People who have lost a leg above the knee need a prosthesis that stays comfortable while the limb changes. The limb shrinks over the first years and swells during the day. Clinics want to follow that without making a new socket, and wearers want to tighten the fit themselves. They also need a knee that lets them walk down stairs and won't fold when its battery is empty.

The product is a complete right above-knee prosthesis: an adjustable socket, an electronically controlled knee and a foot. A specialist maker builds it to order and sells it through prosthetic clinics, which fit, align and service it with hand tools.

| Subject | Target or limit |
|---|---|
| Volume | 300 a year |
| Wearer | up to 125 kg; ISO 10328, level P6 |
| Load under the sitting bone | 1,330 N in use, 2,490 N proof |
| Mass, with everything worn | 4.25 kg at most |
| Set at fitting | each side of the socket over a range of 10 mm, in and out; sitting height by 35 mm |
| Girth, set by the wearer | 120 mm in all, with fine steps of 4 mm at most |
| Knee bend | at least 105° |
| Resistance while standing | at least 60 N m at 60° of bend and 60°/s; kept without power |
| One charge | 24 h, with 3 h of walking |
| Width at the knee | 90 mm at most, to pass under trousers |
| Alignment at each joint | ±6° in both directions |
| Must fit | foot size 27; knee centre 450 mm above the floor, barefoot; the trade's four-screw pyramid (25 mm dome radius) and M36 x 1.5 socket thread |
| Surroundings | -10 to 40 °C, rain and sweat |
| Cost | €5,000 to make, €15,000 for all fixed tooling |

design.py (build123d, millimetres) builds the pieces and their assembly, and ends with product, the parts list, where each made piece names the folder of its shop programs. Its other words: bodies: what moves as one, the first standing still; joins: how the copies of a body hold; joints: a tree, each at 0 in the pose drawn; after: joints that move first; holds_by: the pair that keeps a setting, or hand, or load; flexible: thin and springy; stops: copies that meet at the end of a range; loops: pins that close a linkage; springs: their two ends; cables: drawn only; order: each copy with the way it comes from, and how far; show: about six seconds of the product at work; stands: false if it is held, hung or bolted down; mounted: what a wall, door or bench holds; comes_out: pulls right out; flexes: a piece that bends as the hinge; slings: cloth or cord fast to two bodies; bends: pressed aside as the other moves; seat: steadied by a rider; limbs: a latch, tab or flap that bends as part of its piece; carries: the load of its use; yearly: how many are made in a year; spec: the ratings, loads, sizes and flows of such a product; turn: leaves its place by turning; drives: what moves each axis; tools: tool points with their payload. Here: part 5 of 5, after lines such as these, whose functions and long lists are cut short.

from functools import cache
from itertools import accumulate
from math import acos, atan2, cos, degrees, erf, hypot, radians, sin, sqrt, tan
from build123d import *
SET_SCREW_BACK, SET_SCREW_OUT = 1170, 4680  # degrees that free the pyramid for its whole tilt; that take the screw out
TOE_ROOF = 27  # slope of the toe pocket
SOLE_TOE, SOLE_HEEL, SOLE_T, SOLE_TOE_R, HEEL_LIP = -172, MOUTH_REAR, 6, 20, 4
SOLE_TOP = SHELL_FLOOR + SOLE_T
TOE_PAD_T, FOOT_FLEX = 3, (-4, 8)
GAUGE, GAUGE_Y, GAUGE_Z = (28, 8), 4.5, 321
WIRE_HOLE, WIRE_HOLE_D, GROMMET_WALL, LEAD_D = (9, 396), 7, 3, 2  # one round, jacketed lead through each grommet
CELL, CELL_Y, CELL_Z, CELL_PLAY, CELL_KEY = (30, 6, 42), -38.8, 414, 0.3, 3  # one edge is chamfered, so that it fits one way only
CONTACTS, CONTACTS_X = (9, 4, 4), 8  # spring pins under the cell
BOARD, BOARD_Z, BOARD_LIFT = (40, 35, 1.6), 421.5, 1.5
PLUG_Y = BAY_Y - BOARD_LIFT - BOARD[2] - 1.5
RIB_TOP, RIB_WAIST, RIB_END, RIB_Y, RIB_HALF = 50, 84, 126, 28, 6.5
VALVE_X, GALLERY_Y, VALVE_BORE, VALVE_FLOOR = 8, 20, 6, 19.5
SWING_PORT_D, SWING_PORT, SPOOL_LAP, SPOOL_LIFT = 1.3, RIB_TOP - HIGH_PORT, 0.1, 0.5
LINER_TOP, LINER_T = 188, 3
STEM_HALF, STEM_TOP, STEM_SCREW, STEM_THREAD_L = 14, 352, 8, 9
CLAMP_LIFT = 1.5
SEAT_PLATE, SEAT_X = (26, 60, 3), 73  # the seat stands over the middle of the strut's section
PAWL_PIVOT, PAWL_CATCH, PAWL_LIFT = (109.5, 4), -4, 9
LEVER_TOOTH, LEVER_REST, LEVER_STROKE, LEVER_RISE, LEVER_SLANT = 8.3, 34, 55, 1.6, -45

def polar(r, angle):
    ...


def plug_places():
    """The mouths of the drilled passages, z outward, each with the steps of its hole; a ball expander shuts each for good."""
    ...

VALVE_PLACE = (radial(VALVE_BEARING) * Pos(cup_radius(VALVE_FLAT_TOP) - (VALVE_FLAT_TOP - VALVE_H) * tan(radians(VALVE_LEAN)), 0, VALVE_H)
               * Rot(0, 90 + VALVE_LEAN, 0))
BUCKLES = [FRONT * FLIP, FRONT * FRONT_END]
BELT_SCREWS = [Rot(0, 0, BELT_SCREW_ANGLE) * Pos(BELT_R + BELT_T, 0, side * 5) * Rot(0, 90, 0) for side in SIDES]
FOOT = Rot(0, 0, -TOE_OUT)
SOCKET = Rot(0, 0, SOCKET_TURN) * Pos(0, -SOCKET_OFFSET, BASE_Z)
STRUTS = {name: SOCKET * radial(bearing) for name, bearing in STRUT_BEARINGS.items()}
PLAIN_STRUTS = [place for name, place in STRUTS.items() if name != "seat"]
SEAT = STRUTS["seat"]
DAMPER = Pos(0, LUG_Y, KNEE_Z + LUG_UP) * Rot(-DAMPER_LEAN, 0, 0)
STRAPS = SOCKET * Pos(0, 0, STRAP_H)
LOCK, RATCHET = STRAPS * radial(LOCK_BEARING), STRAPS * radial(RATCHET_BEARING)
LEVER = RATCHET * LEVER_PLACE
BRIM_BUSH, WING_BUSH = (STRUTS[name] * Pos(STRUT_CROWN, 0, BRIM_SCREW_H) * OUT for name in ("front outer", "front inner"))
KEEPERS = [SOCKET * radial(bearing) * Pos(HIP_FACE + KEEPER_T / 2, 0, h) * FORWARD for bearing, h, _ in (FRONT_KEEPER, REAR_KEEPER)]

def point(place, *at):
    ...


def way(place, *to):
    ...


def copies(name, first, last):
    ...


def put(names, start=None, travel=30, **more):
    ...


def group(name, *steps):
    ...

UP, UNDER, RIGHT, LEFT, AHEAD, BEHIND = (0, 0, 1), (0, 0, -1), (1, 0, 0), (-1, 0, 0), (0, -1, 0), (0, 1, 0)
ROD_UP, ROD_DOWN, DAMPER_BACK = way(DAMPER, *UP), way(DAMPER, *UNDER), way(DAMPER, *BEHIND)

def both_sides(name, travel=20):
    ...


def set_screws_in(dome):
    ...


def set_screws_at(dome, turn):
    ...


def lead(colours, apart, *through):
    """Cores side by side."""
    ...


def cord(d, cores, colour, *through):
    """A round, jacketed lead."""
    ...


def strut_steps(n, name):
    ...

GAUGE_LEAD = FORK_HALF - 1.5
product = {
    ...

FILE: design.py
    # Wing and hip pad hang on the struts by their pockets and screws, and fold as these are set.
    "slings": [["Anchor strap-1", "socket", "ratchet"], *([copy, "socket", "front inner strut"] for copy in ("Wing pocket-1", "Brim wing-1")),
               *([copy, "socket", "front outer strut"] for copy in ("Hip pocket-1", "Hip lining-1", "Hip stiffener-1", "Hip pad-1")), ["Hip pocket-2", "socket", "rear outer strut"]],
    # The slack anchor strap gives way as the lock is run out.
    "bends": [["Anchor strap-1", "Ladder lock-1"]],
    # Electrics, all in the knee
    #   Cell rail: the lithium-ion cell, 3.7 V, 0.95 A at most, by the contacts and their lead to plug J1, fuse F1 (1 A) and Q2, which blocks a reversed cell.
    #     It feeds the valve and the regulator; U2 reads its voltage, and sounds buzzer BZ1 by Q3 when it runs low.
    #   3 V rail: regulator U1, 30 mA at most. It feeds processor U2, angle sensor U3, bridge converter U4, radio U5 and the load gauges.
    #     With the radio asleep it takes 8 mA: 192 mAh a day, and 390 for the valve in three hours of walking, of the cell's 700.
    #   Valve coil: 3.7 V, switched by Q1 with flywheel diode D1, by the valve lead from plug J2. It pulls in on the cell's full voltage for 30 ms, at 0.73 A;
    #     then U2 pulses Q1 at 20 kHz, with a duty that it sets by the cell's voltage, and the coil holds on 0.46 A.
    #   Load gauges: two bridges, each with a rosette on either wall, so that side bending cancels; 1.2 mA, six cores from plug J3 to the two channels of U4.
    #     The front one lies on the shin's neutral axis and reads the weight, the rear one the toe moment too; U2 works out each from both.
    #     It releases the swing only from a straight knee, when the damper's force does not pass the gauges.
    #   Angle sensor: U3 reads two axes of the field of the ring magnet round the axle, whose direction follows the knee over its whole range.
    #   There is no stop button: without current the valve shuts, and the knee keeps its stance resistance.
    "cables": [
        *lead(("red", "yellow", "black"), (0, 0, 1), ("shin", (CONTACTS_X + CONTACTS[0] / 2, CELL_Y + 1, CELL_Z - 2), RIGHT), ("shin", (18, -35.7, CELL_Z - 1), (1, 0.5, 1)),
              ("shin", (20.8, -35, 418), (0.7, 0.3, 1)), ("shin", (24, -32.8, BOARD_Z - 0.5), (0, 1, 0.3)), ("shin", (BOARD[0] / 2, PLUG_Y, BOARD_Z), LEFT)),
        cord(LEAD_D, 2, "black", ("shin", (6, PLUG_Y, BOARD_Z - BOARD[1] / 2), UNDER), ("shin", (WIRE_HOLE[0], -25, WIRE_HOLE[1]), (0.2, 1, 0)),
              ("shin", (22, -10, 388), (0.1, 1, -0.3)), ("damper", point(DAMPER, 20, 8, -58), way(DAMPER, 0, 0.6, 1)),
              ("damper", point(DAMPER, VALVE_X + 5.5, GALLERY_Y, 11 - RIB_TOP), LEFT)),
        cord(LEAD_D, 6, "grey", ("shin", (-6, PLUG_Y, BOARD_Z - BOARD[1] / 2), UNDER), ("shin", (-WIRE_HOLE[0], -25, WIRE_HOLE[1]), (-0.2, 1, 0)),
             ("shin", (-22, -12, 384), (-0.3, 0.7, -1)), ("shin", (-24, 4, 350), (0, 0.2, -1)), ("shin", (-GAUGE_LEAD, GAUGE_Y + 2, GAUGE_Z + 2), UNDER)),
        cord(1.2, 4, "grey", ("shin", (-GAUGE_LEAD, GAUGE_Y - 2, GAUGE_Z + 2), UP), ("shin", (-23, -14, 355), (0.2, -0.8, 1)), ("shin", (0, -30.5, 371), RIGHT),
             ("shin", (23, -14, 355), (0.2, 0.8, -1)), ("shin", (GAUGE_LEAD, GAUGE_Y - 2, GAUGE_Z + 2), UNDER)),
    ],
    "order": [
        group("foot block", put("Foot block-1"), put("Pyramid dowel-1", UP), put("Pyramid-1", UP), put(copies("Draw bolt", 1, 4), UP)),
        group("keel", put(["Sole blade-1", "Toe pad-1", "Heel wedge-1", "Foot blade-1"]), put("@foot block", way(FOOT, *AHEAD)), put("Backing plate-1", way(FOOT, *BEHIND)),
              put(copies("Foot bolt", 1, 2), way(FOOT, *BEHIND))),
        put("Foot shell-1"),
        put("@keel", way(FOOT, 0, *polar(1, TOE_ROOF)), 160, turn={"at": point(FOOT, 0, SOLE_TOE, SOLE_TOP - 3), "axis": way(FOOT, *RIGHT), "angle": 18}),
        put("Foot sock-1", in_place="threaded"),
        put("Ankle adapter-1", UP), *set_screws_in("foot"),
        group("piston rod", put("Piston rod-1"), put("Piston-1", ROD_UP), put("Piston seal-1", ROD_UP)),
        group("gland", put("Gland-1"), put("Rod seal-1", ROD_UP), put("Rod wiper-1", ROD_DOWN), put("Back-up ring-1", in_place="opened"), put("Bore O-ring-1", ROD_UP)),
        group("floating piston", put("Floating piston-1"), put("Float O-ring-1", ROD_UP)),
        group("bulkhead", put("Bulkhead-1"), put("Check valve-1", ROD_DOWN)),
        group("needle", put("Stance needle-1"), put("Needle O-ring-1", ROD_DOWN)),
        group("spool", put("Valve spool-1"), put("Valve armature-1", ROD_UP)),
        group("swing valve", put("Valve sleeve-1"), *(put(copy, ROD_UP) for copy in ("Armature stop-1", "@spool", "Valve tube-1", "Valve spring-1", "Valve shim-1", "Valve pole-1")),
              put("Sleeve O-ring-1", ROD_DOWN), put("Outlet O-ring-1", ROD_DOWN)),
        # The expanders are set in the bare body. The finished damper is evacuated and filled with oil through its fill port, which can be opened again
        # to top it up or bleed it. Then it is charged with air to 10 to 20 bar,
        # which straightens the knee with 1 to 2 N m, and 2 to 4 N m at 60 degrees.
        group("damper", put("Damper body-1"), *(put(f"Port plug-{n}", way(DAMPER * place, *UP)) for n, (place, _) in enumerate(plug_places(), 1)),
              put("Eye bush-1", RIGHT), put("@floating piston", ROD_DOWN, 105), put("@bulkhead", ROD_DOWN, 85), put("@piston rod", ROD_DOWN, 50),
              put("@gland", ROD_DOWN, 70), put("Rod eye-1", ROD_DOWN), put("Eye bush-2", RIGHT), put("@needle", ROD_UP, 60),
              *(put(copy, ROD_UP, 60) for copy in ("@swing valve", "Valve coil-1", "Coil washer-1", "Coil nut-1")),
              put(["Lock screw-1", "Extension valve-1", "Fill seal-1"], DAMPER_BACK), put(["Fill screw-1", "Air valve-1"], DAMPER_BACK)),
        group("head", put("Knee head-1"), put("Pyramid dowel-3", UP), put("Pyramid-3", UP), put(copies("Draw bolt", 9, 12), UP), put("Angle magnet-1", RIGHT, 45),
              put(["Needle cup-1", "Needles-1"], RIGHT), put(["Needle cup-2", "Needles-2"], LEFT), *both_sides("Bearing seal"),
              put("@damper", BEHIND, 50), put("Upper pin-1", RIGHT, 50)),
        group("lid", put("Battery lid-1"), put("Lid O-ring-1", UNDER)),
        group("cap", put("Knee cap-1"), put("Cell contacts-1", UP, 60), put("Cell-1", UP, 60), put("@lid", UP), put("Lid pin-1", BEHIND)),
        group("covers", put("Shin guard-1"), put("@cap", (0, *polar(1, 151)), 60)),
        group("knee", put("Knee frame-1"), put("Pyramid dowel-2", UNDER), put("Pyramid-2", UNDER), put(copies("Draw bolt", 5, 8), UNDER),
              put(copies("Load gauge", 1, 2), BEHIND, 60), put("Extension bumper-1", UP), put("Flexion bumper-1", BEHIND, 50), put("@head", BEHIND, 80),
              put(copies("Thrust washer", 1, 2), BEHIND, 50), put("Knee axle-1", RIGHT, 75), *both_sides("Axle washer"),
              put("Lower pin-1", RIGHT, 60), *both_sides("Pin washer"), *both_sides("Pin screw"),
              put(copies("Grommet", 1, 2), AHEAD), put("Knee board-1", AHEAD), put(copies("Board screw", 1, 2), AHEAD),
              put("Calf cover-1", BEHIND), put(copies("Cap screw", 3, 4), BEHIND),
              put("Cap gasket-1", AHEAD), put("@covers", AHEAD, 70), put(copies("Bay screw", 1, 2), BEHIND, 70), *both_sides("Cap screw"), *both_sides("Axle screw")),
        put("@knee", UP), *set_screws_in("shin"),
        *(step for n, name in enumerate(STRUTS, 1) for step in strut_steps(n, name)[:2]),
        group("seat", put("Seat slider-1"), put(copies("Seat stop", 1, 2), way(SEAT, *RIGHT)), put("Seat plate-1", UP), put(copies("Plate screw", 1, 2), UP), put("Seat pad-1", UP, 70)),
        group("lever", put("Ratchet lever-1"), put("Lever spring-1", way(LEVER, *BEHIND))),

        group("cup", put("Cup-1"), *(put(copy, way(SOCKET * VALVE_PLACE, *start)) for copy, start in (("Valve O-ring-1", UP), ("Suction valve-1", UP), ("Valve nut-1", UNDER)))),
        group("wing", put("Wing lining-1"), put("Wing pocket-1", way(PLAIN_STRUTS[0], *LEFT)), put("Wing roof-1", UP), put("Brim wing-1", UP, 170), put("Seat band-1", way(SEAT, *RIGHT))),
        group("hip pad", put("Hip lining-1"), *(put(f"Hip pocket-{n}", way(place, *LEFT)) for n, place in enumerate(PLAIN_STRUTS[1:], 1)), put(copies("Hip roof", 1, 2), UP),
              put("Hip stiffener-1", way(SOCKET, *LEFT), 80), put("Hip pad-1", way(SOCKET, *LEFT), 100),
              *(put(copy, way(place, *RIGHT)) for copy, place in zip(("Front keeper-1", "Rear keeper-1"), KEEPERS))),
        group("socket", put("Base plate-1"), *(step for n, name in enumerate(STRUTS, 1) for step in strut_steps(n, name)[2:]),
              put("Cup tray-1", UP, 340), put("@cup", UP, 340), put("Cup gasket-1", UP), put("Cup nut-1", UP), put("Cup screw-1", UNDER),
              put("Socket adapter-1", UNDER), put("Pinch screw-1", way(SOCKET, *LEFT), 40), put("Strut cap-1", UP, 20),
              put("@wing", UP, 110), put("Seat nut-1", way(SEAT, *LEFT)), put("Wing bush-1", way(WING_BUSH, *UP)), put("Wing screw-1", way(WING_BUSH, *UP)),
              put("@hip pad", UP, 170), put("Brim bush-1", way(BRIM_BUSH, *UP)), put("Brim screw-1", way(BRIM_BUSH, *UP)),
              put("@seat", UP, 110), put("Seat clamp-1", way(SEAT, *RIGHT)), put("Seat screw-1", way(SEAT, *RIGHT)),
              put("Ladder lock-1", way(LOCK, *RIGHT)), put("Hip strap-1", in_place="threaded"), put("Anchor strap-1", in_place="threaded"),
              put("Ratchet body-1", way(RATCHET, *RIGHT)),
              put("Toothed belt-1", way(RATCHET * Rot(0, 0, -75), *RIGHT), turn={"at": point(STRAPS, 0, 0, 0), "axis": list(UNDER), "angle": 52}),
              put(copies("Belt screw", 1, 2), way(LOCK * BELT_SCREWS[0], *UP)),
              put("Pawl spring-1", way(RATCHET, *RIGHT)), put("Pawl-1", way(RATCHET, *RIGHT)), put("Pawl pin-1", UP),
              put("@lever", way(LEVER, *polar(1, 45), 0)), put("Lever pin-1", UP),
              *(put(f"Front buckle-{n}", way(place, *RIGHT)) for n, place in enumerate(BUCKLES, 1)), put(["Hip tab-1", "Wing tab-1"], in_place="threaded"),
              put("Front strap-1", in_place="threaded"),
              put("Liner-1", UP, 400)),
        put("@socket", UP), *set_screws_in("socket"),
    ],
    "show": [
        {"move": {**set_screws_at("socket", SET_SCREW_BACK), "seat screw": 360 * CLAMP_LIFT, "pawl": PAWL_LIFT}, "seconds": 0.3},
        {"move": {"seat clamp": CLAMP_LIFT, "socket alignment.tilt": 6, "socket rotation": 20, **{f"{name} slide": 6 for name in STRUTS}}, "seconds": 0.6},
        {"move": {"seat height": 30, "socket alignment.tilt": 0, "socket alignment.lean": 6, "socket rotation": 0, "brim coarse": 35, "brim fine": 15,
                  **{f"{name} slide": 0 for name in STRUTS}, **{f"{name} swivel": 6 for name in STRUTS}}, "seconds": 0.7},
        {"move": {"seat height": 0, "socket alignment.lean": 0, "brim coarse": 0, "brim fine": 0, "lever.slide": LEVER_RISE, **{f"{name} swivel": 0 for name in STRUTS}}, "seconds": 0.7},
        {"move": {"seat clamp": 0, "pawl": 0, "lever.turn": LEVER_STROKE}, "seconds": 0.3},
        {"move": {**set_screws_at("socket", 0), "seat screw": 0, "lever.turn": 0}, "seconds": 0.3},
        {"move": {"foot flex": FOOT_FLEX[0], "lever.slide": 0}, "seconds": 0.4},
        {"move": {"foot flex": FOOT_FLEX[1], "swing valve": SPOOL_LIFT, "knee": 45, "air spring": 4.6}, "seconds": 0.7},
        {"move": {"foot flex": 0, "swing valve": 0, "knee": 0, "air spring": 0}, "seconds": 0.6},
        {"move": {"foot flex": 5, "knee": 118, "air spring": 9.7}, "seconds": 1.1},
        {"move": {"foot flex": 0, "knee": 0, "air spring": 0}, "seconds": 1},
    ],
    "tools": [{"on": "Liner-1", "at": point(SOCKET, 0, 0, LINER_TOP), "payload_kg": 125}],  # the wearer
    "carries": [{"on": ["Seat pad-1"], "newtons": 1330}],
    "spec": {"grams": 4250,
             "volts": 3.7, "run_hours": 24, "mates": [["Base plate-1", "M36x1.5"]],
             "loads": [{"in": "Damper body-1", "bar": 240},  # the relief valve: 174 N m at 60 degrees, 105 at 90
                       {"on": "Seat plate-1", "newtons": 2490, "way": list(UNDER), "at": point(SEAT, SEAT_X, 0, STEM_TOP + SEAT_PLATE[2])}]},  # the proof load of ISO 10328, level P6
    "stands": False,
    "mounted": ["Foot shell-1"],
}
